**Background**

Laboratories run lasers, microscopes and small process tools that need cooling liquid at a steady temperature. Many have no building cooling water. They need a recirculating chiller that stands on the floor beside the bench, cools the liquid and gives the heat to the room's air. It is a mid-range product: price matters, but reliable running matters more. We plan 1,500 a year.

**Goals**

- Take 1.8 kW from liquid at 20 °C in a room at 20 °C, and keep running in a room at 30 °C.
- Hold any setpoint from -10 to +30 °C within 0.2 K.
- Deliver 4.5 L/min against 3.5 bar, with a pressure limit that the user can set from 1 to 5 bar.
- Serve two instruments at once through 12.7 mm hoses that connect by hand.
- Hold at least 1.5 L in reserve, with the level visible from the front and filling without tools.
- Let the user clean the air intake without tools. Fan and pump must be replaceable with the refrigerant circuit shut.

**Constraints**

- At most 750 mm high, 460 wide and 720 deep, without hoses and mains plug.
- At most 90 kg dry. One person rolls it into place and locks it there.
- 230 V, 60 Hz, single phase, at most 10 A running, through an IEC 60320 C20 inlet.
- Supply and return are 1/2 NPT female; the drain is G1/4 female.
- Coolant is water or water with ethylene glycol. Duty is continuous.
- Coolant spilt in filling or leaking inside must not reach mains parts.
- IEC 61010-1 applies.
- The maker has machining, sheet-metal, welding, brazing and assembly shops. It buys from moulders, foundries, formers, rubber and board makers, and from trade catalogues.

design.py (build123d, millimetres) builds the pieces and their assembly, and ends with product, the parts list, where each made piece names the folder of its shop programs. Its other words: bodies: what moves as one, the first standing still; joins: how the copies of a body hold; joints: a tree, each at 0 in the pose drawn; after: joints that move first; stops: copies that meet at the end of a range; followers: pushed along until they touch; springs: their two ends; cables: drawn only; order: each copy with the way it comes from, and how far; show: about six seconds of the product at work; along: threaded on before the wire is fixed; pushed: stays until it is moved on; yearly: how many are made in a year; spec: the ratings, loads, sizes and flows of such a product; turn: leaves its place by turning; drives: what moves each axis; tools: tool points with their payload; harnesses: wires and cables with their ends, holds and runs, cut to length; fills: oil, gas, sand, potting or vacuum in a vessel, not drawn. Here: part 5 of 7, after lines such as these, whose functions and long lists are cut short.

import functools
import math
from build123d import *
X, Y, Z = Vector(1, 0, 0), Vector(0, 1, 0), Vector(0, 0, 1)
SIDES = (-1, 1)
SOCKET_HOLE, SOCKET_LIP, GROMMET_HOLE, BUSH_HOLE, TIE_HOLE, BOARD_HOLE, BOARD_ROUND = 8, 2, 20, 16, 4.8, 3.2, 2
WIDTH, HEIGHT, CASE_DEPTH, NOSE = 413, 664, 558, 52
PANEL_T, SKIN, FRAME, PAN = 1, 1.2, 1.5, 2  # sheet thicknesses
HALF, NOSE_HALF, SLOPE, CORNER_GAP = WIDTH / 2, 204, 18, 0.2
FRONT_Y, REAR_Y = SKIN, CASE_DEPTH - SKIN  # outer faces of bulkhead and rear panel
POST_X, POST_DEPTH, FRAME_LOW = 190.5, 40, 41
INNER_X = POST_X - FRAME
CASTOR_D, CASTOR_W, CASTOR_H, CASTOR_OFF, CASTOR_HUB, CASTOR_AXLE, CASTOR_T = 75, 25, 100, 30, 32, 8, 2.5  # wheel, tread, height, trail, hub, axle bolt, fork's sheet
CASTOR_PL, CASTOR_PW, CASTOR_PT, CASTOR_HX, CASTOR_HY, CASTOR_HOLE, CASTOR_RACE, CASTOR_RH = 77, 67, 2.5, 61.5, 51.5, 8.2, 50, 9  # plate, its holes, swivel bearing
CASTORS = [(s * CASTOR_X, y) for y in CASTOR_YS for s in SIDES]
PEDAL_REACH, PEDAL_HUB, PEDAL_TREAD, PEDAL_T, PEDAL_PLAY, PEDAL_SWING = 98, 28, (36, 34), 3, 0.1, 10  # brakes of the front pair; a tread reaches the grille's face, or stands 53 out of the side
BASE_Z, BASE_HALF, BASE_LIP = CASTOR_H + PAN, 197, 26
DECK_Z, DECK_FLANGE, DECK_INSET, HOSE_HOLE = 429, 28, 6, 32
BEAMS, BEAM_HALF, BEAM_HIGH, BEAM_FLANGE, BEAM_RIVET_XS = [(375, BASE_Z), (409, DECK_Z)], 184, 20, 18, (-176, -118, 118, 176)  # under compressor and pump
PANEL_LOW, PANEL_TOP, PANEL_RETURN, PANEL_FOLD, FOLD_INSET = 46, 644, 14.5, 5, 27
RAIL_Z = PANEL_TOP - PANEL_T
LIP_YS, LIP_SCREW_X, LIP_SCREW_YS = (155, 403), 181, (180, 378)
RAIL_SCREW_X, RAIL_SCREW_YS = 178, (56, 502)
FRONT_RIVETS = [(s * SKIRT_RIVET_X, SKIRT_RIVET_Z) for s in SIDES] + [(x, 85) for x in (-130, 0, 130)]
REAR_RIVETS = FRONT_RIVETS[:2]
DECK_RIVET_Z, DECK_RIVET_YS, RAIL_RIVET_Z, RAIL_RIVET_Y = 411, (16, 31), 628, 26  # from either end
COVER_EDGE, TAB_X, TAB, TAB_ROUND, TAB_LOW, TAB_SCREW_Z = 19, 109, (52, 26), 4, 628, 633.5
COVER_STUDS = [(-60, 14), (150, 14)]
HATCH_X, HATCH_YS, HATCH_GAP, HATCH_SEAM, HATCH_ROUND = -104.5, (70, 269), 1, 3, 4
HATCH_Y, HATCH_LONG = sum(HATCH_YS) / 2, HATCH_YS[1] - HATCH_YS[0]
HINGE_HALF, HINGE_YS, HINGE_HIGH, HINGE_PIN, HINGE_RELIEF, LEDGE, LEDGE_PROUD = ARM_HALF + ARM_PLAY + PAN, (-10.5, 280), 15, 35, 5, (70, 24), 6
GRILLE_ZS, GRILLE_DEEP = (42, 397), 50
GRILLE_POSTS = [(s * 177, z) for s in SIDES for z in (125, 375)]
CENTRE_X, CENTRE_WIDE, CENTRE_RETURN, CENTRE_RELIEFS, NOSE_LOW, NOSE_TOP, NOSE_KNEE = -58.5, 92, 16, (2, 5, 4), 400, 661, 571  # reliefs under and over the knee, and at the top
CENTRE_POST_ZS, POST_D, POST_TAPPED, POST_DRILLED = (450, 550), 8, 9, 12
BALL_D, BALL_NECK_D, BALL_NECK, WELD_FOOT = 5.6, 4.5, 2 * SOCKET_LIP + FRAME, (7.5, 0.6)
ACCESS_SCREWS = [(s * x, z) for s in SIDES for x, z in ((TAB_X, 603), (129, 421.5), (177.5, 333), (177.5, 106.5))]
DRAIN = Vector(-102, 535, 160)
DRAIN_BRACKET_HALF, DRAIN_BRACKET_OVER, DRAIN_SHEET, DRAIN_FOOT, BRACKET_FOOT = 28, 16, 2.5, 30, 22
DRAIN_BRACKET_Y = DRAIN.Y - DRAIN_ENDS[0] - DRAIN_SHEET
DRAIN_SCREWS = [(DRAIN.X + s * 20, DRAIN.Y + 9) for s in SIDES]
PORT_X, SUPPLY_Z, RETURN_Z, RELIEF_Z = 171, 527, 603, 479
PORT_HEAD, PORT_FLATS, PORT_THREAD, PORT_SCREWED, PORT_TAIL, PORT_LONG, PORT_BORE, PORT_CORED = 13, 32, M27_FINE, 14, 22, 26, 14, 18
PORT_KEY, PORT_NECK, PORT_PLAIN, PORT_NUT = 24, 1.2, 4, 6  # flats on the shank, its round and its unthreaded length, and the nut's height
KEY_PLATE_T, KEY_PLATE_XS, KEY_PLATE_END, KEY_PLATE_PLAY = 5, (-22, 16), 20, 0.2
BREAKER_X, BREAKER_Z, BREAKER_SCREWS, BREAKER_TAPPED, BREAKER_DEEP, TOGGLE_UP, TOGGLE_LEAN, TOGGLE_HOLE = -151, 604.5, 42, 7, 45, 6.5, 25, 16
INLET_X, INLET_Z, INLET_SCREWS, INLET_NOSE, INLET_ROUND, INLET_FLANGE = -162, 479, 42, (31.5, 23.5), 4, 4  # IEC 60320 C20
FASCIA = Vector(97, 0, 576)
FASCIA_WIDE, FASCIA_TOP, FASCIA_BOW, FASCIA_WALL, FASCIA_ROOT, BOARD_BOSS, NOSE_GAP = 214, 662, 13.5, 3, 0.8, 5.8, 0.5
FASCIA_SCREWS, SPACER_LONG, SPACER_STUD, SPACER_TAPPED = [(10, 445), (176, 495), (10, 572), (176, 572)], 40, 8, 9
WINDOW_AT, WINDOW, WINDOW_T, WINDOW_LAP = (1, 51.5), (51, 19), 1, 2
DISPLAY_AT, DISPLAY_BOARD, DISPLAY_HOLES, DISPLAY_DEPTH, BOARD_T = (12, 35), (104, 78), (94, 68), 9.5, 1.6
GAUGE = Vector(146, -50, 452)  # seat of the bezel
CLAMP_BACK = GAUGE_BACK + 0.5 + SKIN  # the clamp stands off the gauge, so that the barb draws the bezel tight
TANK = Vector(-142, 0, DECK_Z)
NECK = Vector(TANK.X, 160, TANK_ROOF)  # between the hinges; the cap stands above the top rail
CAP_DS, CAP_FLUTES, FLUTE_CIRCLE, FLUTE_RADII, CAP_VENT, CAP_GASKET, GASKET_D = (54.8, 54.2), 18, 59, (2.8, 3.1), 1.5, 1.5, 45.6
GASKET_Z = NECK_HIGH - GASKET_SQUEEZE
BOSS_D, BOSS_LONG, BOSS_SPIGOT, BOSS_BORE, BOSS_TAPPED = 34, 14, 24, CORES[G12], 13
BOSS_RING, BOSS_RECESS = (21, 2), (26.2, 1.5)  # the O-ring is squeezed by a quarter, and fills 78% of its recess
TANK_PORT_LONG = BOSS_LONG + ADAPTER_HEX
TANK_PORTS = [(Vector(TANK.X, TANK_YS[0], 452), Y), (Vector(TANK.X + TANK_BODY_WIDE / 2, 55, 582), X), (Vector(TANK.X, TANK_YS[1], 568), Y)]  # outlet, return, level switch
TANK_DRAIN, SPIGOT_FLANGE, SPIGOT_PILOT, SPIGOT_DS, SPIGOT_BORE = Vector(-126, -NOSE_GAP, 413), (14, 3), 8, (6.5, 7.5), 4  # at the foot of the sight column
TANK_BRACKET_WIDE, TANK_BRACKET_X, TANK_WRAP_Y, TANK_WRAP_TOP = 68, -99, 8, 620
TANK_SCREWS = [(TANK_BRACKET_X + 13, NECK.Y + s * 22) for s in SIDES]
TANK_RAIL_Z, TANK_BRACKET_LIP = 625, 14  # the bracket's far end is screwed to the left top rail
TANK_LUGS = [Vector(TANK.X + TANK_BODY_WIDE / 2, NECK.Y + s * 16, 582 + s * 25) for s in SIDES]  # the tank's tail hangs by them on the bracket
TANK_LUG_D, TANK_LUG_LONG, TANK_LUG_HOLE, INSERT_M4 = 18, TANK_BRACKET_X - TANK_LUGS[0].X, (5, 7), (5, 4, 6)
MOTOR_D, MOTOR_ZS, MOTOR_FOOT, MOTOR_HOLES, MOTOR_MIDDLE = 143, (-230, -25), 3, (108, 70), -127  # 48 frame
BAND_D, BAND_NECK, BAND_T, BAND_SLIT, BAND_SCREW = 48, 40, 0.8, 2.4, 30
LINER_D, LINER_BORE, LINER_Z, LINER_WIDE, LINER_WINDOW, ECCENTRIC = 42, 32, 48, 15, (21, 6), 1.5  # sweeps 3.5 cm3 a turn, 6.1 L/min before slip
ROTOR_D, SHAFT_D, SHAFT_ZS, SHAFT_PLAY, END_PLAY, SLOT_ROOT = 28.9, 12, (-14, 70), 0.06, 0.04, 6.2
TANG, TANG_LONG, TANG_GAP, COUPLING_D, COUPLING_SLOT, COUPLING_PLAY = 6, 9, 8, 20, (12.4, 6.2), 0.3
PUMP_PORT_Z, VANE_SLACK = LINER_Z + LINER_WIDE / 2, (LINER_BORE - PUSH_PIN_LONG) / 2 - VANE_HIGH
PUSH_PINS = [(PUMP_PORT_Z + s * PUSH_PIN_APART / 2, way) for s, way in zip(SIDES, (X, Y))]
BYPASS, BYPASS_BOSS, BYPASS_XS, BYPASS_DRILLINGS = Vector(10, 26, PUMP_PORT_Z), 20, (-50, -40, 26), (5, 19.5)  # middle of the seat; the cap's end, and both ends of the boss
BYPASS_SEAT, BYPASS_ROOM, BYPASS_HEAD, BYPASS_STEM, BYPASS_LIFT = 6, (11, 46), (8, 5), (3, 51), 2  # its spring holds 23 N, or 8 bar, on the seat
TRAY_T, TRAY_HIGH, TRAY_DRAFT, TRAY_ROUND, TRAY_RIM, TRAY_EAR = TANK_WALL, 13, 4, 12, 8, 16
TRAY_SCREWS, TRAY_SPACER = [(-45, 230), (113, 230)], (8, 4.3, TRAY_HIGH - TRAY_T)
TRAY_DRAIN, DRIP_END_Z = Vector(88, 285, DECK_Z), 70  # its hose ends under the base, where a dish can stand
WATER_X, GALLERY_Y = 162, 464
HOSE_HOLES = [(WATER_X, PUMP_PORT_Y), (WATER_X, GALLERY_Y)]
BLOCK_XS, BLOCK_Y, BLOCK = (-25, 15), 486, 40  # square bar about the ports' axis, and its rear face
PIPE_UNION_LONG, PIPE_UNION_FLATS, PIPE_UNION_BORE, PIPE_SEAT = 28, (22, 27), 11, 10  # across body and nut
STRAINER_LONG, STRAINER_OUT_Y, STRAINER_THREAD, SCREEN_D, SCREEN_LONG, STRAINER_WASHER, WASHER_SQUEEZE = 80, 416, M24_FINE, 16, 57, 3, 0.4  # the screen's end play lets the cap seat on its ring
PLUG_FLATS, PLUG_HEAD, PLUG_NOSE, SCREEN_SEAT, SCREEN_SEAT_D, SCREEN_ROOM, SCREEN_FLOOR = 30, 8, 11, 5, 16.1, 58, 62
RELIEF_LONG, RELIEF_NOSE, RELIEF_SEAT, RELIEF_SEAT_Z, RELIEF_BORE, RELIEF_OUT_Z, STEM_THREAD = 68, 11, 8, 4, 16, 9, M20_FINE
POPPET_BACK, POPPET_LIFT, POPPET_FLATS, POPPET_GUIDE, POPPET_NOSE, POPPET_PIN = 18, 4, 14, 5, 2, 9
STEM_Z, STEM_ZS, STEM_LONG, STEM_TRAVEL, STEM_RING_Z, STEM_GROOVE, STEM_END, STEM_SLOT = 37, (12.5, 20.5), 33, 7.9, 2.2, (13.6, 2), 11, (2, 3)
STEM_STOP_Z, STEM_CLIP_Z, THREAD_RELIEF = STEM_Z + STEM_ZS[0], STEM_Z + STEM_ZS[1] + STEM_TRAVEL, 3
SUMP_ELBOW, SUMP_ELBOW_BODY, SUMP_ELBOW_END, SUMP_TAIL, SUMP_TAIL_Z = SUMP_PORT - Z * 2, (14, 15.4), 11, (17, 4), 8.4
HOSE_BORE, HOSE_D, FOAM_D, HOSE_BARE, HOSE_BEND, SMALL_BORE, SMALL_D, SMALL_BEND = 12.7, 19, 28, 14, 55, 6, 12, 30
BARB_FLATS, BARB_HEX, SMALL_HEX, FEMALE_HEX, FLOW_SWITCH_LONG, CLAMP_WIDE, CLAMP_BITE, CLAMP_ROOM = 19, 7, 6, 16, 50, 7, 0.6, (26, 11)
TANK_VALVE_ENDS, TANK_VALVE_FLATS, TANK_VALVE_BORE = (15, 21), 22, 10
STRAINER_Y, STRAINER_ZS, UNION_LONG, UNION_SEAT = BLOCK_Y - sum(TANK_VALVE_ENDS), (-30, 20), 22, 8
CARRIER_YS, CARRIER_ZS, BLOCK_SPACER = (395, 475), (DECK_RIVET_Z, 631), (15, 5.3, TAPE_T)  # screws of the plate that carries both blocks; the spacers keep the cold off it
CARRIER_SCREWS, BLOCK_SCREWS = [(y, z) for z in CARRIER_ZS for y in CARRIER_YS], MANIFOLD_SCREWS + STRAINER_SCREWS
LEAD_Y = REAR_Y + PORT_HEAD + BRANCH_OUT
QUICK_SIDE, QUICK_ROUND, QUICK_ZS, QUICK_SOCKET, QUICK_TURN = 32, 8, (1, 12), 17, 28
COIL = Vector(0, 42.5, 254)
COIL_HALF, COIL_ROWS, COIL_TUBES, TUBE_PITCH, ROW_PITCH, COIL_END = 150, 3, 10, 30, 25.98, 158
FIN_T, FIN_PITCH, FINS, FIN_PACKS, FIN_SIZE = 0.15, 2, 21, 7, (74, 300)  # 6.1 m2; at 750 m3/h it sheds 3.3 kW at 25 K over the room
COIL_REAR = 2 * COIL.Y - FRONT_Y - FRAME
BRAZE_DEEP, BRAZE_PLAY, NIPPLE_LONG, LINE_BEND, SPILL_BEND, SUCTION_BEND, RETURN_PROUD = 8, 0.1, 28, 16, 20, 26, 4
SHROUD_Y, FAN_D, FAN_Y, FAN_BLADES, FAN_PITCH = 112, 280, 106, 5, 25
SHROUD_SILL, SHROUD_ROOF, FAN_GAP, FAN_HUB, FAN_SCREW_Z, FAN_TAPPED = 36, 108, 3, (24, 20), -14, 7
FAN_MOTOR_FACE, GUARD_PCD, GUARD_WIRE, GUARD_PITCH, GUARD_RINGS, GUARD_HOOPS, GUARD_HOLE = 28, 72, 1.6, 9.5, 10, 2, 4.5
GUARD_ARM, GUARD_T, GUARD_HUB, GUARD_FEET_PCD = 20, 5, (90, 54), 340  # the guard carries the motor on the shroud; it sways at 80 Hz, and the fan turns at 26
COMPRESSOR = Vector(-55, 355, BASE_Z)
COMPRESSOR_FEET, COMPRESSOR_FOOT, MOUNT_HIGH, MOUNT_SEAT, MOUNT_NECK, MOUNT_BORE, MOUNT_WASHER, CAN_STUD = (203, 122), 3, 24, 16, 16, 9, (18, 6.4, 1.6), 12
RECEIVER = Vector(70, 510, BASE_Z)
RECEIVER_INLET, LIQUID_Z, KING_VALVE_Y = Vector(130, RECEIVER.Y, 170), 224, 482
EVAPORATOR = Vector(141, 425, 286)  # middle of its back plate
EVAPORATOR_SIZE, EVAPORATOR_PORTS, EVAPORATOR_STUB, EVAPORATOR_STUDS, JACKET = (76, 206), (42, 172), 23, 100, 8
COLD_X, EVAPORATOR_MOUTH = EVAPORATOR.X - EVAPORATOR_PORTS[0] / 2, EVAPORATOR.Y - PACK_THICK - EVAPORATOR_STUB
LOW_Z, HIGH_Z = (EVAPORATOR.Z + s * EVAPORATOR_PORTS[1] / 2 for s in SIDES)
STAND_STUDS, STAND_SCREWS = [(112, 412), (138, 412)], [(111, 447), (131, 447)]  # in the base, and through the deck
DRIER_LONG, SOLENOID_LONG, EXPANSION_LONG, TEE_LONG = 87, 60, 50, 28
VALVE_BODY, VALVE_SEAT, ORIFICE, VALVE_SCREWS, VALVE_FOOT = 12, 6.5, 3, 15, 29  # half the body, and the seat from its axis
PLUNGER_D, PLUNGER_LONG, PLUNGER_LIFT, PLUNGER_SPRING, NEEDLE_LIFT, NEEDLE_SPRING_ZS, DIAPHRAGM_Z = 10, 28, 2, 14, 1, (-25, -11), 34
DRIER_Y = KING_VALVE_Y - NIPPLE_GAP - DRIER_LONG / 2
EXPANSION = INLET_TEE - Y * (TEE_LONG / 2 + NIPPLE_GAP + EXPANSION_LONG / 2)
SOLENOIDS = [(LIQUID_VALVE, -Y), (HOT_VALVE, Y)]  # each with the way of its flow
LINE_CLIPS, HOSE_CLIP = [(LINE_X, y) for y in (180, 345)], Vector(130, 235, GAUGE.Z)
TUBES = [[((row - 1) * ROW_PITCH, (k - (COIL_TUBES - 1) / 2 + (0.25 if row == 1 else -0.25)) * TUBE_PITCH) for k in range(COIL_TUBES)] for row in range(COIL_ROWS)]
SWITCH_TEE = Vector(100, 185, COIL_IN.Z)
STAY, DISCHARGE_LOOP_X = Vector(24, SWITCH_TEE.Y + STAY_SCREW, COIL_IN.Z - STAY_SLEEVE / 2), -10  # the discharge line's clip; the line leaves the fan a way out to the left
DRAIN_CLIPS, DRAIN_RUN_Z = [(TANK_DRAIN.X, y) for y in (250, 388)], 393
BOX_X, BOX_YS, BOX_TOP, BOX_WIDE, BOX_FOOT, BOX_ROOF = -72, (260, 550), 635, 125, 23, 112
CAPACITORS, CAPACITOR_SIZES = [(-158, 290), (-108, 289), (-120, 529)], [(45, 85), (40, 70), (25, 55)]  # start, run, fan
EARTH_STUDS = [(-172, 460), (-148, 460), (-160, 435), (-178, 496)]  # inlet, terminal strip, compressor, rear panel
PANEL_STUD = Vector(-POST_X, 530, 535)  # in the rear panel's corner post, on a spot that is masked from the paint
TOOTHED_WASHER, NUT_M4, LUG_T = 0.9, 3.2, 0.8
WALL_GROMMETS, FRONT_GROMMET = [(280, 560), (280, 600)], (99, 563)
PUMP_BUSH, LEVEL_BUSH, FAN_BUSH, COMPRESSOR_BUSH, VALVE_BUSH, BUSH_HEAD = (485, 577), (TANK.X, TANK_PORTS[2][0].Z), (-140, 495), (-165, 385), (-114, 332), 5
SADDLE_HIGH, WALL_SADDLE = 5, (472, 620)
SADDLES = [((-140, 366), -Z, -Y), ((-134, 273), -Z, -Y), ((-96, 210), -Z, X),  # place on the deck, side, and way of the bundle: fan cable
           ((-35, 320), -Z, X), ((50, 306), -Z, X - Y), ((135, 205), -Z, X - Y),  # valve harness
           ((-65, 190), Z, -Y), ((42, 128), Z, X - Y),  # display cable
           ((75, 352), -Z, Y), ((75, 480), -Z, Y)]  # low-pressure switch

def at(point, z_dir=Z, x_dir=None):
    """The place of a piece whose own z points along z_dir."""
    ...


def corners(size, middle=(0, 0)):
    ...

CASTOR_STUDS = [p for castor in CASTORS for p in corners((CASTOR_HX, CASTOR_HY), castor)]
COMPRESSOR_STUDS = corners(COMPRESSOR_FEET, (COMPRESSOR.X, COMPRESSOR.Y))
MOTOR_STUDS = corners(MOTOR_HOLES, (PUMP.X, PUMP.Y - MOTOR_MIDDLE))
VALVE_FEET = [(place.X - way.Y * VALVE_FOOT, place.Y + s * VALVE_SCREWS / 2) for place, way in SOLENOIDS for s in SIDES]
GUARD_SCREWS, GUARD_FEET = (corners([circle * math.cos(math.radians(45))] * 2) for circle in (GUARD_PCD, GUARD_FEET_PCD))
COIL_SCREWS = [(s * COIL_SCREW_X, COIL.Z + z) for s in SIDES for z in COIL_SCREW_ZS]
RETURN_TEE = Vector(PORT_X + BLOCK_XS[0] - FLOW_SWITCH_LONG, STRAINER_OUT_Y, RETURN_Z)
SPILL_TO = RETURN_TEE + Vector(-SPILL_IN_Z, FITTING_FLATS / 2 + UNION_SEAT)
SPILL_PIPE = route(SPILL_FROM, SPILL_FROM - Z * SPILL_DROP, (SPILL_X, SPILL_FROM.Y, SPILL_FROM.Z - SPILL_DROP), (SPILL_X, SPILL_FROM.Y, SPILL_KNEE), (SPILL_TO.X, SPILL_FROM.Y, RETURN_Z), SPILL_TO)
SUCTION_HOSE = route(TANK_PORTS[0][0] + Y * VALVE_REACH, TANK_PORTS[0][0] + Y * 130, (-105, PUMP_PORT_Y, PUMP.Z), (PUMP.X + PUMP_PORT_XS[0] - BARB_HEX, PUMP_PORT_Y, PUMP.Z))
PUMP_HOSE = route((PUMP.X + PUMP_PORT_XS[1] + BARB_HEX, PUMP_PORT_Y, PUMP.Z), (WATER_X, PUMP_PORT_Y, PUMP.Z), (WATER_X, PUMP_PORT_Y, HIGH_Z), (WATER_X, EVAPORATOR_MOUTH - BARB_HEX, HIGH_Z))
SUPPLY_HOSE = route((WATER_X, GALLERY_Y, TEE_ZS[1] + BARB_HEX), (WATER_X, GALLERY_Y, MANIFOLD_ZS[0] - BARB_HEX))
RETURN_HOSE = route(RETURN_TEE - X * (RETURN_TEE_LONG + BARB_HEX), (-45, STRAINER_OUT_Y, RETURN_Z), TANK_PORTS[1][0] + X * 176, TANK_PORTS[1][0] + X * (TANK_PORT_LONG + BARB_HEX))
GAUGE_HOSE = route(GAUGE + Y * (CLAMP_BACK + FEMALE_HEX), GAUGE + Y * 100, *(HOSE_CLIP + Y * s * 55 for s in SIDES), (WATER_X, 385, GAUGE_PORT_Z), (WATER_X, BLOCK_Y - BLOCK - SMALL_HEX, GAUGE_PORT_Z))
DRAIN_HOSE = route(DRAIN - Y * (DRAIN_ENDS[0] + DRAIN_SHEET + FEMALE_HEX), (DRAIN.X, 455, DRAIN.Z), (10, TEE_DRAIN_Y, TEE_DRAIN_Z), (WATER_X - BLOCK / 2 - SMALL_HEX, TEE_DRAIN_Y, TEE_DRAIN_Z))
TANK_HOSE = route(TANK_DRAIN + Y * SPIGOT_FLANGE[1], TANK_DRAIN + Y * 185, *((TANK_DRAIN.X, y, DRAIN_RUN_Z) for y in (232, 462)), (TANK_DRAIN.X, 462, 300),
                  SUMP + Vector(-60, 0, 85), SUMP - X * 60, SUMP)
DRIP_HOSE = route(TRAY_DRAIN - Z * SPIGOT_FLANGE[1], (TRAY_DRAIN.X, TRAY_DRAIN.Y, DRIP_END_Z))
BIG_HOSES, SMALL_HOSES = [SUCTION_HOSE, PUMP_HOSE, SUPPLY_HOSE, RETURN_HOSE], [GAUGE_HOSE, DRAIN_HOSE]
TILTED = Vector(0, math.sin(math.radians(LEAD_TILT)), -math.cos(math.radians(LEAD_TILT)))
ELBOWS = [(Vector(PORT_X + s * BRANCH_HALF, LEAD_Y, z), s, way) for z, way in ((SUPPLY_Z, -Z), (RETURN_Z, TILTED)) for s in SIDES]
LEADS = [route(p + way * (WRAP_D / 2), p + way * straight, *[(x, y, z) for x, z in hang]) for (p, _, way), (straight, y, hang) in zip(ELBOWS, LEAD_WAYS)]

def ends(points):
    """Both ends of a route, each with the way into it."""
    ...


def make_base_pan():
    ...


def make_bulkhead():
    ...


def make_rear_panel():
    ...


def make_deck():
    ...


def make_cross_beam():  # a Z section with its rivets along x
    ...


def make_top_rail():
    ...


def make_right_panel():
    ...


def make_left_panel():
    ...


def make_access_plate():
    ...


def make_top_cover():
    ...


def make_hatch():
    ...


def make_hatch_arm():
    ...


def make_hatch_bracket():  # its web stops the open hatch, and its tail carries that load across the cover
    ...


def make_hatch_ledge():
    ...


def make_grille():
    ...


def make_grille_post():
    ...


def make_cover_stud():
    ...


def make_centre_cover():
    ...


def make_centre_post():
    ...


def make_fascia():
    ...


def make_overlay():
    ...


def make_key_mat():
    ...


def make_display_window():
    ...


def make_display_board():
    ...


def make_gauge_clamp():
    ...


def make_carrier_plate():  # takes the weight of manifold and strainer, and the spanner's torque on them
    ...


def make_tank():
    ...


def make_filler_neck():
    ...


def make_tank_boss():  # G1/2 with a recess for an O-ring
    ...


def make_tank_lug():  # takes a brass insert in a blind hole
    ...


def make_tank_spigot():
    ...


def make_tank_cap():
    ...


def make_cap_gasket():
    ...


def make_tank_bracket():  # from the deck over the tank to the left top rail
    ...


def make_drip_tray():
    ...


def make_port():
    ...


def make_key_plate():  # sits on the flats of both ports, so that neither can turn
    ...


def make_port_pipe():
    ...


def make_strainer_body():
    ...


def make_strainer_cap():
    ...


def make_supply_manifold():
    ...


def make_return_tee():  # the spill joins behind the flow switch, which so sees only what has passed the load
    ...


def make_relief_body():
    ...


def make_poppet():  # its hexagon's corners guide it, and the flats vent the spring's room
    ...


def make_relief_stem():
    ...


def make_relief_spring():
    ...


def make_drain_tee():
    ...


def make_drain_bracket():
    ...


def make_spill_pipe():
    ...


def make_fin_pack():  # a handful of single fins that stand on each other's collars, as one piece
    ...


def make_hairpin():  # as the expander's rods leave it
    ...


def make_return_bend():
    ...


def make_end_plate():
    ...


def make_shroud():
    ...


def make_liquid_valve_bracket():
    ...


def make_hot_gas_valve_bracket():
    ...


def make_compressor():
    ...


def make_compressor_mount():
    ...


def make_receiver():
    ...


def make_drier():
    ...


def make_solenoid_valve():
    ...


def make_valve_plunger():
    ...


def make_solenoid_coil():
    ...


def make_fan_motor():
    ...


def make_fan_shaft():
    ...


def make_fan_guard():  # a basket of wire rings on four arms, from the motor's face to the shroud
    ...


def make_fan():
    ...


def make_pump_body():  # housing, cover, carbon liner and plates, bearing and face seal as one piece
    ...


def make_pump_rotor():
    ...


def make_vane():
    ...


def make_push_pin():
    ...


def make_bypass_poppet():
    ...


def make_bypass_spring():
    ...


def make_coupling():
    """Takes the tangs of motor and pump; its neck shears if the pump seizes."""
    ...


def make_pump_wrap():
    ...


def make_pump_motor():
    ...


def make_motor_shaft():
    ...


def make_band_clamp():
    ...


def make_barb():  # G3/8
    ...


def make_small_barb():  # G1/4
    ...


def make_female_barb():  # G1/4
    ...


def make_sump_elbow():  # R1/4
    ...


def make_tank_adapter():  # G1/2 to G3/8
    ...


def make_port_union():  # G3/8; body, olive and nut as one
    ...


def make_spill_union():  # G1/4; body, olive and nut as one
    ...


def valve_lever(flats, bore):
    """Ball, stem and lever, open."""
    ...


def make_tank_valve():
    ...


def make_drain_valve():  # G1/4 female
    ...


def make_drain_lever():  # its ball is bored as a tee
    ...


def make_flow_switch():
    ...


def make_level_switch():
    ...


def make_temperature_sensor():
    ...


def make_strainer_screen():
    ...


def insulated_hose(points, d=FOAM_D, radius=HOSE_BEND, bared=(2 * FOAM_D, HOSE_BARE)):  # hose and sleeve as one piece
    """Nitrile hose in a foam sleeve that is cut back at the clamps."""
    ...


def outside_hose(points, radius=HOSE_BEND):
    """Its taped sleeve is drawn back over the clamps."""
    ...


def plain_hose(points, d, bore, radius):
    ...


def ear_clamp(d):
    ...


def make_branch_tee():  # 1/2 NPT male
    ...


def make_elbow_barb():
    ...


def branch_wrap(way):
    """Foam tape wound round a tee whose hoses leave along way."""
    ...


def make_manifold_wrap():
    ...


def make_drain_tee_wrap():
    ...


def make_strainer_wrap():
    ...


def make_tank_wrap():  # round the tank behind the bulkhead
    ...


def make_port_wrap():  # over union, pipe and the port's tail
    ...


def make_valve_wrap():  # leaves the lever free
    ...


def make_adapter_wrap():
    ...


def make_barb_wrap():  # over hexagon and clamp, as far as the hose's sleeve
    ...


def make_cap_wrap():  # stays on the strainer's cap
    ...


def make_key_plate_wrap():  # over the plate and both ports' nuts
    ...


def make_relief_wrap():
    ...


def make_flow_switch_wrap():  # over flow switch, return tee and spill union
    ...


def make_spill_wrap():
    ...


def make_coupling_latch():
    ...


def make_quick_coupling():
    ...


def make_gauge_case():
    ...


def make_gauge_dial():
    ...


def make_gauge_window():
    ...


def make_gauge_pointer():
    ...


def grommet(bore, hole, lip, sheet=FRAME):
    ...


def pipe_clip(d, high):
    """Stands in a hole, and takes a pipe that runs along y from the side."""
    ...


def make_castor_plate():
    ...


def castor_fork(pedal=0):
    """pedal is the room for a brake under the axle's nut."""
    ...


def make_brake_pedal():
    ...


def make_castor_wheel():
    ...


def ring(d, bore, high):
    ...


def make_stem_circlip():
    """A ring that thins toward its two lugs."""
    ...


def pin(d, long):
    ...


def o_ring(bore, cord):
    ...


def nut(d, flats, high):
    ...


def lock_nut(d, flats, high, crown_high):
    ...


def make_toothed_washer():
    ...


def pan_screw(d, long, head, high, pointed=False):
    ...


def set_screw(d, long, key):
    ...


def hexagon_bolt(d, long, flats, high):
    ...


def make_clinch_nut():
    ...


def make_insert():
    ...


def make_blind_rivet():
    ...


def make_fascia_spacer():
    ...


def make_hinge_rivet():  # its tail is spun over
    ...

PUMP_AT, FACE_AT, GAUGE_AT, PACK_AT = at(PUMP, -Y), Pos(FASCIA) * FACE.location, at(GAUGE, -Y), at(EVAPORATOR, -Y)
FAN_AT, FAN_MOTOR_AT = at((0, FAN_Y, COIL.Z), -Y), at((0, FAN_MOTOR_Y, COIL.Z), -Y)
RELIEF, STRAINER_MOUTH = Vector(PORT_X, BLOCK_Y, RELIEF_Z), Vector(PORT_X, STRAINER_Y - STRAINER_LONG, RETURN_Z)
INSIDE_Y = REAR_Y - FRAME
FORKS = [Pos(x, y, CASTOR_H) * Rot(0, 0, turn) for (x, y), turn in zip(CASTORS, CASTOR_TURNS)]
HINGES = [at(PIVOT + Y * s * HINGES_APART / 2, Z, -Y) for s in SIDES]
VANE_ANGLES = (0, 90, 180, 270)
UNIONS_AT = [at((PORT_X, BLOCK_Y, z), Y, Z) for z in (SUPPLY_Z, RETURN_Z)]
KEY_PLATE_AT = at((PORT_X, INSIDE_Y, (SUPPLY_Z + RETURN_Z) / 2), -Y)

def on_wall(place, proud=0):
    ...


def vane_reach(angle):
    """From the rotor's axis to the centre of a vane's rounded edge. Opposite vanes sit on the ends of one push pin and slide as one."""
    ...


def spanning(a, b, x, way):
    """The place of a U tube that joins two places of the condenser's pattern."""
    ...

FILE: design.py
def both_sides(x, places):
    return [at((s * x, y, z), X * s) for s in SIDES for y, z in places]


HAIRPINS = [spanning(row[k], row[k + 1], -COIL_END, X) for row in TUBES for k in range(0, COIL_TUBES, 2)]
BEND_PAIRS = [((row, k), (row, k + 1)) for row in range(COIL_ROWS) for k in range(1, COIL_TUBES - 1, 2)] + [((2, 0), (1, 0)), ((1, COIL_TUBES - 1), (0, COIL_TUBES - 1))]
BIG_ENDS, SMALL_ENDS, OUTSIDE_ENDS = ([end for hose in hoses for end in ends(hose)] for hoses in (BIG_HOSES, SMALL_HOSES, LEADS))
CLAMPS_AT = [*(at(end + way * CLAMP_WIDE / 2, way) for end, way in BIG_ENDS), *(at(end + way * CLAMP_WIDE / 2, way, way.cross(Y)) for end, way in OUTSIDE_ENDS)]
SMALL_CLAMPS_AT = [*(at(end + way * CLAMP_WIDE / 2, way) for end, way in SMALL_ENDS), *(at(end + way * CLAMP_WIDE / 2, way, Z.cross(way)) for end, way in ends(TANK_HOSE)),
                   at(DRIP_HOSE[0] - Z * CLAMP_WIDE / 2, -Z)]
BARBS_AT, ADAPTERS_AT = [at(end - way * BARB_HEX, way) for end, way in BIG_ENDS], [at(place + way * BOSS_LONG, way) for place, way in TANK_PORTS]
# The return's valve stands ahead of strainer and spill, so that nothing can shut the relief valve's way to the tank
TANK_VALVES = [at(TANK_PORTS[0][0] + Y * (TANK_PORT_LONG + TANK_VALVE_ENDS[0]), Y, -X), at((PORT_X, STRAINER_Y + TANK_VALVE_ENDS[0], RETURN_Z), Y, -Z)]
INLET_AT, BREAKER_AT = at((INLET_X, INSIDE_Y, INLET_Z), Y, -X), at((BREAKER_X, INSIDE_Y, BREAKER_Z), Y, -X)
LEVEL_AT, FLOW_AT, SENSOR_AT = at(TANK_PORTS[2][0] + Y * TANK_PORT_LONG, Y), at((PORT_X + BLOCK_XS[0], STRAINER_OUT_Y, RETURN_Z), -X, -Y), at((PORT_X, BLOCK_Y - BLOCK, SUPPLY_Z), -Y)
VALVES_AT, SOLENOIDS_AT, EXPANSION_AT = [at(place, Z, way) for place, way in SOLENOIDS], [at(place + Z * VALVE_BODY, Z, Y) for place, _ in SOLENOIDS], at(EXPANSION, Z, Y)
BRACKETS_AT, SWITCH_AT = [at((place.X, place.Y, BASE_Z), Z, way) for place, way in SOLENOIDS], at(SWITCH_TEE - Z * (TEE_LONG / 2 - BRAZE_DEEP), -Z)
LOW_SWITCH_AT, STAY_AT = at((COLD_X, EVAPORATOR.Y + EVAPORATOR_STUB - BRAZE_DEEP, HIGH_Z), Y), at(STAY, Z, -Y)
CORE_Z = VALVE_SEAT + PLUNGER_LONG + PLUNGER_LIFT
CAPACITORS_AT = [Pos(x, y, DECK_Z) for x, y in CAPACITORS]
EARTHS_AT = [*(Pos(x, y, DECK_Z) for x, y in EARTH_STUDS), at(PANEL_STUD + X * FRAME, X)]
SADDLES_AT = [*(at((*place, DECK_Z - PAN * (side.Z < 0)), side, way) for place, side, way in SADDLES), on_wall(WALL_SADDLE)]
PUMP_BUSH_AT, FAN_BUSH_AT, COMPRESSOR_BUSH_AT = on_wall(PUMP_BUSH), Pos(*FAN_BUSH, DECK_Z), Pos(*COMPRESSOR_BUSH, DECK_Z)
VALVE_BUSH_AT, LEVEL_BUSH_AT = Pos(*VALVE_BUSH, DECK_Z), at((LEVEL_BUSH[0], BOX_YS[0], LEVEL_BUSH[1]), -Y)
GROMMETS_AT = [*(on_wall(place, -FRAME) for place in WALL_GROMMETS), at((FRONT_GROMMET[0], FRONT_Y, FRONT_GROMMET[1]), Y)]
LEAD_ENDS = [at(end, -way, way.cross(Y)) * Rot(0, 0, -QUICK_TURN) for end, way in (ends(lead)[1] for lead in LEADS)]
# Seats of the screws that have a toothed washer: it locks them, and earths each cover through its paint
LOCKED = {"upper": [Pos(s * RAIL_SCREW_X, y, PANEL_TOP) for s in SIDES for y in RAIL_SCREW_YS],
          "lower": [at((s * LIP_SCREW_X, y, PANEL_LOW), -Z) for s in SIDES for y in LIP_SCREW_YS],
          "access": [at((x, CASE_DEPTH, z), Y) for x, z in ACCESS_SCREWS],
          "top": [at((s * TAB_X, CASE_DEPTH, TAB_SCREW_Z), Y) for s in SIDES],
          "guard": [FAN_MOTOR_AT * Pos(u, v, FAN_MOTOR_FACE + GUARD_T) for u, v in GUARD_SCREWS],
          "fan": [at((u, SHROUD_Y + GUARD_T, COIL.Z + v), Y) for u, v in GUARD_FEET],
          "lug": [at(lug + X * (TANK_LUG_LONG + FRAME), X) for lug in TANK_LUGS],
          "valve": [valve * at((0, s * VALVE_SCREWS / 2, -VALVE_BODY - FRAME), -Z) for valve in VALVES_AT for s in SIDES]}
ON_WASHERS = {name: [seat * Pos(0, 0, TOOTHED_WASHER) for seat in seats] for name, seats in LOCKED.items()}

if __name__ == "__main__":
    screw_m4, screw_m3, tapping = pan_screw(4, 8, 8, 3.1), pan_screw(3, 8, 5.6, 2.4), pan_screw(4.2, 9.5, 8, 3.4, True)
    nut_m4, nut_m6, nut_m8, clinch_nut, rivet = nut(4, 7, NUT_M4), lock_nut(6, 10, 5.2, 1.8), lock_nut(8, 13, 6.8, 2.4), make_clinch_nut(), make_blind_rivet()
    stud_socket, cable_grommet, toothed_washer = grommet(BALL_NECK_D, SOCKET_HOLE, 12), grommet(14, GROMMET_HOLE, 25), make_toothed_washer()
    castor_plate, castor_wheel = make_castor_plate(), make_castor_wheel()

    def each(piece, places):
        return [place * piece for place in places]

    assembly = Compound(children=[
        Pos(0, 0, BASE_Z) * make_base_pan(),  # Base pan-1
        *each(pin(8, 15), [at((x, y, BASE_Z), -Z) for x, y in CASTOR_STUDS]),  # Castor stud
        *each(castor_plate, [Pos(x, y, CASTOR_H) for x, y in CASTORS[:2]]),  # Brake castor plate
        *each(castor_fork(PEDAL_T + 2 * PEDAL_PLAY), FORKS[:2]),  # Brake castor fork
        *each(castor_wheel, FORKS[:2]),  # Brake castor wheel
        *each(make_brake_pedal(), FORKS[:2]),  # Brake pedal
        *each(castor_plate, [Pos(x, y, CASTOR_H) for x, y in CASTORS[2:]]),  # Castor plate
        *each(castor_fork(), FORKS[2:]),  # Castor fork
        *each(castor_wheel, FORKS[2:]),  # Castor wheel
        *each(nut_m8, [at((x, y, CASTOR_H - CASTOR_PT), -Z) for x, y in CASTOR_STUDS]),  # Castor nut
        Pos(0, FRONT_Y, 0) * make_bulkhead(),  # Bulkhead-1
        Pos(0, REAR_Y, 0) * make_rear_panel(),  # Rear panel-1
        Pos(0, 0, DECK_Z) * make_deck(),  # Deck-1
        *each(make_cross_beam(), [Pos(0, y, z - PAN) for y, z in BEAMS]),  # Cross beam
        *each(rivet, [Pos(x, y, z) for y, z in BEAMS for x in BEAM_RIVET_XS]),  # Beam rivet
        *each(make_top_rail(), [at((s * INNER_X, CASE_DEPTH / 2, RAIL_Z), Z, X * s) for s in SIDES]),  # Top rail
        *each(rivet, [at((x, FRONT_Y, z), -Y) for x, z in FRONT_RIVETS]),  # Front rivet
        *each(rivet, [at((x, REAR_Y, z), Y) for x, z in REAR_RIVETS]),  # Rear rivet
        *each(rivet, both_sides(POST_X, [(y, DECK_RIVET_Z) for end in DECK_RIVET_YS for y in (end, CASE_DEPTH - end)])),  # Deck rivet
        *each(rivet, both_sides(POST_X, [(y, RAIL_RIVET_Z) for y in (RAIL_RIVET_Y, CASE_DEPTH - RAIL_RIVET_Y)])),  # Rail rivet
        *each(clinch_nut, [Pos(s * LIP_SCREW_X, y, PANEL_LOW + PANEL_T + PAN) for s in SIDES for y in LIP_SCREW_YS]),  # Base clinch nut
        *each(clinch_nut, [at((s * RAIL_SCREW_X, y, RAIL_Z - PAN), -Z) for s in SIDES for y in RAIL_SCREW_YS]),  # Rail clinch nut
        *each(clinch_nut, [at((x, INSIDE_Y, z), -Y) for x, z in ACCESS_SCREWS + [(s * TAB_X, TAB_SCREW_Z) for s in SIDES]]),  # Rear clinch nut

        Pos(HALF, 0, 0) * make_right_panel(),  # Right panel-1
        Pos(-HALF, 0, 0) * make_left_panel(),  # Left panel-1
        *each(toothed_washer, LOCKED["upper"]),  # Upper panel washer
        *each(screw_m4, ON_WASHERS["upper"]),  # Upper panel screw
        *each(toothed_washer, LOCKED["lower"]),  # Lower panel washer
        *each(hexagon_bolt(4, 8, 7, 2.8), ON_WASHERS["lower"]),  # Lower panel screw
        Pos(0, CASE_DEPTH, 0) * make_access_plate(),  # Access plate-1
        *each(toothed_washer, LOCKED["access"]),  # Access washer
        *each(screw_m4, ON_WASHERS["access"]),  # Access screw
        Pos(0, 0, HEIGHT) * make_top_cover(),  # Top cover-1
        *each(toothed_washer, LOCKED["top"]),  # Top cover washer
        *each(screw_m4, ON_WASHERS["top"]),  # Top cover screw
        *each(make_cover_stud(), [at((x, y, HEIGHT - SKIN), -Z) for x, y in COVER_STUDS]),  # Cover stud
        *each(stud_socket, [at((x, y, HEIGHT - SKIN - SOCKET_LIP), -Z) for x, y in COVER_STUDS]),  # Cover socket
        Pos(-HALF, HATCH_Y, HEIGHT) * make_hatch(),  # Hatch-1
        *each(make_hatch_arm(), HINGES),  # Hatch arm
        *each(make_hatch_bracket(), HINGES),  # Hatch bracket
        *each(make_hatch_ledge(), [Pos((HATCH_X - HALF) / 2, y + s * (LEDGE[1] / 2 - LEDGE_PROUD), HEIGHT - SKIN) for s, y in zip(SIDES, HATCH_YS)]),  # Hatch ledge
        *each(make_hinge_rivet(), [at(hinge.position + Y * s * HINGE_HALF, Y * s) for s, hinge in zip(SIDES, HINGES)]),  # Hinge rivet
        Pos(0, -NOSE, 0) * make_grille(),  # Grille-1
        *each(make_grille_post(), [at((x, GRILLE_DEEP - NOSE, z), Y) for x, z in GRILLE_POSTS]),  # Grille post
        *each(stud_socket, [at((x, FRONT_Y, z), Y) for x, z in GRILLE_POSTS]),  # Grille socket
        Pos(CENTRE_X, -NOSE, NOSE_KNEE) * make_centre_cover(),  # Centre cover-1
        *each(make_centre_post(), [at((CENTRE_X, SKIN - NOSE, z), Y) for z in CENTRE_POST_ZS]),  # Centre post
        *each(screw_m4, [at((CENTRE_X, FRONT_Y + FRAME, z), Y) for z in CENTRE_POST_ZS]),  # Centre cover screw

        Pos(FASCIA) * make_fascia(),  # Fascia-1
        *each(make_fascia_spacer(), [at((x, FRONT_Y - SPACER_LONG, z), Y) for x, z in FASCIA_SCREWS]),  # Fascia spacer
        *each(screw_m4, [at((x, FRONT_Y + FRAME, z), Y) for x, z in FASCIA_SCREWS]),  # Fascia screw
        FACE_AT * make_overlay(),  # Overlay-1
        FACE_AT * Pos(WINDOW_AT) * make_display_window(),  # Display window-1
        FACE_AT * Pos(0, 0, -FASCIA_WALL) * make_key_mat(),  # Key mat-1
        FACE_AT * Pos(*DISPLAY_AT, -DISPLAY_DEPTH - BOARD_T) * make_display_board(),  # Display board-1
        *each(pan_screw(2.9, 9.5, 5.5, 2.4, True), [FACE_AT * at((u, v, -DISPLAY_DEPTH - BOARD_T), -Z) for u, v in corners(DISPLAY_HOLES, DISPLAY_AT)]),  # Display screw
        GAUGE_AT * make_gauge_case(),  # Gauge case-1
        GAUGE_AT * make_gauge_dial(),  # Gauge dial-1
        GAUGE_AT * make_gauge_pointer(),  # Gauge pointer-1
        GAUGE_AT * make_gauge_window(),  # Gauge window-1
        at(GAUGE + Y * CLAMP_BACK, Y) * make_gauge_clamp(),  # Gauge clamp-1

        Pos(TANK) * make_tank(),  # Tank-1
        Pos(NECK) * make_filler_neck(),  # Filler neck-1
        *each(make_tank_boss(), [at(place, way) for place, way in TANK_PORTS]),  # Tank boss
        *each(o_ring(*BOSS_RING), [place * Pos(0, 0, -BOSS_RECESS[1] / 2) for place in ADAPTERS_AT]),  # Tank O-ring
        *each(make_tank_adapter(), ADAPTERS_AT),  # Tank adapter
        *each(make_adapter_wrap(), ADAPTERS_AT),  # Adapter wrap
        *each(make_tank_spigot(), [at(TANK_DRAIN, Y), at(TRAY_DRAIN, -Z)]),  # Tank spigot
        *each(make_tank_lug(), [at(lug, X) for lug in TANK_LUGS]),  # Tank lug
        *each(make_insert(), [at(lug + X * TANK_LUG_LONG, X) for lug in TANK_LUGS]),  # Lug insert
        Pos(TANK) * make_tank_wrap(),  # Tank wrap-1
        Pos(NECK + Z * GASKET_Z) * make_cap_gasket(),  # Cap gasket-1
        Pos(NECK + Z * (GASKET_Z + CAP_GASKET)) * make_tank_cap(),  # Tank cap-1
        Pos(TANK_BRACKET_X, NECK.Y, DECK_Z) * make_tank_bracket(),  # Tank bracket-1
        *each(tapping, [*(Pos(x, y, DECK_Z + FRAME) for x, y in TANK_SCREWS), *(at((-INNER_X, y, TANK_RAIL_Z), -X) for _, y in TANK_SCREWS)]),  # Tank screw
        *each(toothed_washer, LOCKED["lug"]),  # Lug washer
        *each(screw_m4, ON_WASHERS["lug"]),  # Lug screw
        *each(make_tank_valve(), TANK_VALVES),  # Tank valve
        *each(valve_lever(TANK_VALVE_FLATS, TANK_VALVE_BORE), TANK_VALVES),  # Tank valve lever
        *each(make_valve_wrap(), TANK_VALVES),  # Valve wrap
        LEVEL_AT * make_level_switch(),  # Level switch-1

        PUMP_AT * make_pump_motor(),  # Pump motor-1
        PUMP_AT * make_motor_shaft(),  # Pump motor shaft-1
        *each(pin(6, 15), [Pos(x, y, DECK_Z - PAN) for x, y in MOTOR_STUDS]),  # Motor stud
        *each(nut_m6, [Pos(x, y, DECK_Z + MOTOR_FOOT) for x, y in MOTOR_STUDS]),  # Motor nut
        PUMP_AT * Pos(0, 0, SHAFT_ZS[0] - TANG_GAP / 2) * make_coupling(),  # Coupling-1
        PUMP_AT * make_band_clamp(),  # Band clamp-1
        PUMP_AT * at((BAND_SLIT / 2 + BAND_T, BAND_SCREW, 0), X) * pan_screw(4, 10, 8, 3.1),  # Band screw-1
        PUMP_AT * at((-BAND_SLIT / 2 - BAND_T, BAND_SCREW, 0), -X) * lock_nut(4, 7, NUT_M4, 1.8),  # Band nut-1

        PUMP_AT * make_pump_body(),  # Pump body-1
        PUMP_AT * make_pump_rotor(),  # Pump rotor-1
        *each(make_vane(), [PUMP_AT * Rot(0, 0, angle) * Pos(vane_reach(angle), 0, PUMP_PORT_Z) for angle in VANE_ANGLES]),  # Vane
        *each(make_push_pin(), [PUMP_AT * at((0, way.Y * ECCENTRIC, z), way) for z, way in PUSH_PINS]),  # Push pin
        PUMP_AT * at(BYPASS, -X) * make_bypass_poppet(),  # Bypass poppet-1
        PUMP_AT * at(BYPASS - X * BYPASS_HEAD[1], -X) * make_bypass_spring(),  # Bypass spring-1
        PUMP_AT * make_pump_wrap(),  # Pump wrap-1
        Pos(0, 0, DECK_Z) * make_drip_tray(),  # Drip tray-1
        *each(ring(*TRAY_SPACER), [Pos(x, y, DECK_Z) for x, y in TRAY_SCREWS]),  # Tray spacer
        *each(pan_screw(4.2, 19, 8, 3.4, True), [Pos(x, y, DECK_Z + TRAY_HIGH) for x, y in TRAY_SCREWS]),  # Tray screw
        Pos(DRIP_HOSE[0]) * plain_hose(DRIP_HOSE, SMALL_D, SMALL_BORE, SMALL_BEND),  # Drip hose-1
        at((TRAY_DRAIN.X, TRAY_DRAIN.Y, BASE_Z), -Z) * grommet(SMALL_D, BUSH_HOLE, BUSH_HOLE + 5, PAN),  # Drip grommet-1

        *each(make_port(), [at((PORT_X, REAR_Y, z), Y, Z) for z in (SUPPLY_Z, RETURN_Z)]),  # Port
        KEY_PLATE_AT * make_key_plate(),  # Key plate-1
        KEY_PLATE_AT * make_key_plate_wrap(),  # Key plate wrap-1
        *each(nut(PORT_THREAD[0], PORT_FLATS, PORT_NUT), [at((PORT_X, INSIDE_Y - KEY_PLATE_T, z), -Y, Z) for z in (SUPPLY_Z, RETURN_Z)]),  # Port nut
        *each(make_port_pipe(), [union * Pos(0, 0, PIPE_SEAT) for union in UNIONS_AT]),  # Port pipe
        *each(make_port_union(), UNIONS_AT),  # Port union
        *each(make_port_wrap(), UNIONS_AT),  # Port wrap
        Pos(INNER_X, 0, 0) * make_carrier_plate(),  # Carrier plate-1
        *each(tapping, [at((INNER_X + PAN, y, z), X) for y, z in CARRIER_SCREWS]),  # Carrier screw
        *each(ring(*BLOCK_SPACER), [at((INNER_X, y, z), -X) for y, z in BLOCK_SCREWS]),  # Block spacer
        *each(pan_screw(5, 12, 9.5, 3.7), [at((INNER_X + PAN, y, z), X) for y, z in BLOCK_SCREWS]),  # Block screw
        Pos(PORT_X, BLOCK_Y, SUPPLY_Z) * make_supply_manifold(),  # Supply manifold-1
        Pos(PORT_X, BLOCK_Y, SUPPLY_Z) * make_manifold_wrap(),  # Manifold wrap-1
        SENSOR_AT * make_temperature_sensor(),  # Temperature sensor-1
        at(RELIEF, Y, -X) * make_relief_body(),  # Relief body-1
        at(RELIEF, Y, -X) * make_relief_wrap(),  # Relief wrap-1
        at(RELIEF + Y * RELIEF_SEAT_Z, Y) * make_poppet(),  # Poppet-1
        at(RELIEF + Y * POPPET_BACK, Y) * make_relief_spring(),  # Relief spring-1
        at(RELIEF + Y * STEM_Z, Y) * make_relief_stem(),  # Relief stem-1
        at(RELIEF + Y * (STEM_Z + STEM_RING_Z), Y) * o_ring(13.3, 1.5),  # Stem O-ring-1
        at(RELIEF + Y * STEM_CLIP_Z, Y) * make_stem_circlip(),  # Stem circlip-1
        Pos(SPILL_PIPE[0]) * make_spill_pipe(),  # Spill pipe-1
        Pos(RELIEF) * make_spill_wrap(),  # Spill wrap-1
        Pos(PORT_X, STRAINER_Y, RETURN_Z) * make_strainer_body(),  # Strainer body-1
        Pos(PORT_X, STRAINER_Y, RETURN_Z) * make_strainer_wrap(),  # Strainer wrap-1
        at(STRAINER_MOUTH + Y * (SCREEN_FLOOR - SCREEN_LONG), Y) * make_strainer_screen(),  # Strainer screen-1
        at(STRAINER_MOUTH, -Y) * ring(29, 24.2, STRAINER_WASHER),  # Strainer washer-1
        at(STRAINER_MOUTH - Y * (STRAINER_WASHER - WASHER_SQUEEZE), -Y) * make_strainer_cap(),  # Strainer cap-1
        at(STRAINER_MOUTH, -Y) * make_cap_wrap(),  # Strainer cap wrap-1
        FLOW_AT * make_flow_switch(),  # Flow switch-1
        FLOW_AT * make_flow_switch_wrap(),  # Flow switch wrap-1
        at(RETURN_TEE, -X, -Z) * make_return_tee(),  # Return tee-1
        at(SPILL_TO - Y * UNION_SEAT, Y, Z) * make_spill_union(),  # Spill union-1
        Pos(WATER_X, GALLERY_Y, LOW_Z) * make_drain_tee(),  # Drain tee-1
        Pos(WATER_X, GALLERY_Y, LOW_Z) * make_drain_tee_wrap(),  # Drain tee wrap-1
        Pos(DRAIN.X, DRAIN_BRACKET_Y, BASE_Z) * make_drain_bracket(),  # Drain bracket-1
        *each(tapping, [Pos(x, y, BASE_Z + DRAIN_SHEET) for x, y in DRAIN_SCREWS]),  # Drain screw
        at(DRAIN, Y, -X) * make_drain_valve(),  # Drain valve-1
        at(DRAIN, X, Y) * make_drain_lever(),  # Drain lever-1
        *each(make_barb(), BARBS_AT),  # Barb
        *each(make_barb_wrap(), BARBS_AT),  # Barb wrap
        *each(make_female_barb(), [at(end - way * FEMALE_HEX, way) for end, way in SMALL_ENDS[::2]]),  # Female barb
        *each(make_small_barb(), [at(end - way * SMALL_HEX, way) for end, way in SMALL_ENDS[1::2]]),  # Small barb
        Pos(SUCTION_HOSE[0]) * insulated_hose(SUCTION_HOSE),  # Suction hose-1
        Pos(PUMP_HOSE[0]) * insulated_hose(PUMP_HOSE),  # Pump hose-1
        Pos(SUPPLY_HOSE[0]) * insulated_hose(SUPPLY_HOSE),  # Supply hose-1
        Pos(RETURN_HOSE[0]) * insulated_hose(RETURN_HOSE),  # Return hose-1
        Pos(GAUGE_HOSE[0]) * plain_hose(GAUGE_HOSE, SMALL_D, SMALL_BORE, 2 * SMALL_BEND),  # Gauge hose-1
        Pos(DRAIN_HOSE[0]) * plain_hose(DRAIN_HOSE, SMALL_D, SMALL_BORE, SMALL_BEND),  # Drain hose-1
        at(SUMP_ELBOW, -Z, -X) * make_sump_elbow(),  # Sump elbow-1
        Pos(TANK_HOSE[0]) * plain_hose(TANK_HOSE, SMALL_D, SMALL_BORE, 1.2 * SMALL_BEND),  # Tank hose-1
        *each(pipe_clip(SMALL_D, DECK_Z - PAN - DRAIN_RUN_Z), [at((x, y, DECK_Z - PAN), -Z, -X) for x, y in DRAIN_CLIPS]),  # Tank hose clip
        Pos(HOSE_CLIP.X, HOSE_CLIP.Y, DECK_Z) * pipe_clip(SMALL_D, HOSE_CLIP.Z - DECK_Z),  # Hose clip-1
        *each(grommet(FOAM_D, HOSE_HOLE, HOSE_HOLE + 6, PAN), [at((x, y, DECK_Z), -Z) for x, y in HOSE_HOLES]),  # Hose grommet
        *each(ear_clamp(HOSE_D - CLAMP_BITE), CLAMPS_AT),  # Hose clamp
        *each(ear_clamp(SMALL_D - CLAMP_BITE), SMALL_CLAMPS_AT),  # Small hose clamp

        *each(make_branch_tee(), [at((PORT_X, REAR_Y + PORT_HEAD, z), Y) for z in (SUPPLY_Z, RETURN_Z)]),  # Branch tee
        *each(make_elbow_barb(), [at(place, way, X * -s) for place, s, way in ELBOWS]),  # Elbow barb
        Pos(PORT_X, LEAD_Y, SUPPLY_Z) * branch_wrap(-Z),  # Supply wrap-1
        Pos(PORT_X, LEAD_Y, RETURN_Z) * branch_wrap(TILTED),  # Return wrap-1
        Pos(LEADS[0][0]) * outside_hose(LEADS[0]),  # Inner supply hose-1
        Pos(LEADS[1][0]) * outside_hose(LEADS[1], 3 * HOSE_BEND),  # Outer supply hose-1
        Pos(LEADS[2][0]) * outside_hose(LEADS[2]),  # Inner return hose-1
        Pos(LEADS[3][0]) * outside_hose(LEADS[3]),  # Outer return hose-1
        *each(make_quick_coupling(), LEAD_ENDS),  # Quick coupling
        *each(make_coupling_latch(), LEAD_ENDS),  # Coupling latch

        *each(make_fin_pack(), [at(COIL + X * (k - FIN_PACKS / 2) * FINS * FIN_PITCH, X) for k in range(FIN_PACKS)]),  # Fin pack
        *each(make_end_plate(), [at(COIL + X * s * COIL_HALF, Z, X * s) for s in SIDES]),  # End plate
        *each(make_hairpin(), HAIRPINS),  # Hairpin
        *each(make_return_bend(), [spanning(*(TUBES[row][k] for row, k in pair), COIL_END + RETURN_PROUD, -X) for pair in BEND_PAIRS]),  # Return bend
        *each(tapping, [at((x, FRONT_Y, z), -Y) for x, z in COIL_SCREWS]),  # Condenser screw
        Pos(0, SHROUD_Y, COIL.Z) * make_shroud(),  # Shroud-1
        *each(tapping, [at((x, COIL_REAR + SKIN, z), Y) for x, z in COIL_SCREWS]),  # Shroud screw
        *each(clinch_nut, [at((u, SHROUD_Y - SKIN, COIL.Z + v), -Y) for u, v in GUARD_FEET]),  # Shroud clinch nut
        FAN_MOTOR_AT * make_fan_motor(),  # Fan motor-1
        FAN_MOTOR_AT * make_fan_shaft(),  # Fan shaft-1
        FAN_MOTOR_AT * Pos(0, 0, FAN_MOTOR_FACE) * make_fan_guard(),  # Fan guard-1
        *each(toothed_washer, LOCKED["guard"]),  # Guard washer
        *each(pan_screw(4, 12, 8, 3.1), ON_WASHERS["guard"]),  # Guard screw
        FAN_AT * make_fan(),  # Fan-1
        FAN_AT * at((0, FAN_HUB[0] / 2, FAN_SCREW_Z), Y) * set_screw(5, 8, 2.5),  # Fan set screw-1
        *each(toothed_washer, LOCKED["fan"]),  # Fan unit washer
        *each(hexagon_bolt(4, 12, 7, 2.8), ON_WASHERS["fan"]),  # Fan unit screw
        *each(pin(6, 12), [Pos(x, y, CASTOR_H) for x, y in STAND_STUDS]),  # Stand stud
        *each(nut_m6, [Pos(x, y, BASE_Z + PAN) for x, y in STAND_STUDS]),  # Stand nut
        *each(tapping, [Pos(x, y, DECK_Z) for x, y in STAND_SCREWS]),  # Stand screw
        Pos(COMPRESSOR) * make_compressor(),  # Compressor-1
        *each(pin(6, 38), [Pos(x, y, CASTOR_H) for x, y in COMPRESSOR_STUDS]),  # Compressor stud
        *each(make_compressor_mount(), [Pos(x, y, BASE_Z) for x, y in COMPRESSOR_STUDS]),  # Compressor mount
        *each(ring(MOUNT_BORE, MOUNT_WASHER[1], MOUNT_HIGH), [Pos(x, y, BASE_Z) for x, y in COMPRESSOR_STUDS]),  # Mount sleeve
        *each(ring(*MOUNT_WASHER), [Pos(x, y, BASE_Z + MOUNT_HIGH) for x, y in COMPRESSOR_STUDS]),  # Mount washer
        *each(nut_m6, [Pos(x, y, BASE_Z + MOUNT_HIGH + MOUNT_WASHER[2]) for x, y in COMPRESSOR_STUDS]),  # Compressor nut
        Pos(RECEIVER) * make_receiver(),  # Receiver-1
        at(RECEIVER - Z * PAN, -Z) * nut_m8,  # Receiver nut-1
        at((RECEIVER.X, DRIER_Y, LIQUID_Z), Y) * make_drier(),  # Drier-1
        *each(make_solenoid_valve(), VALVES_AT),  # Solenoid valve
        *each(make_valve_plunger(), [valve * Pos(0, 0, VALVE_SEAT) for valve in VALVES_AT]),  # Valve plunger
        *each(ring(4.6, 3.8, PLUNGER_SPRING), [valve * Pos(0, 0, CORE_Z - PLUNGER_SPRING) for valve in VALVES_AT]),  # Plunger spring
        BRACKETS_AT[0] * make_liquid_valve_bracket(),  # Liquid valve bracket-1
        BRACKETS_AT[1] * make_hot_gas_valve_bracket(),  # Hot gas valve bracket-1
        *each(toothed_washer, LOCKED["valve"]),  # Valve washer
        *each(screw_m4, ON_WASHERS["valve"]),  # Valve screw
        *each(tapping, [Pos(x, y, BASE_Z + FRAME) for x, y in VALVE_FEET]),  # Valve bracket screw
        *each(make_solenoid_coil(), SOLENOIDS_AT),  # Solenoid coil
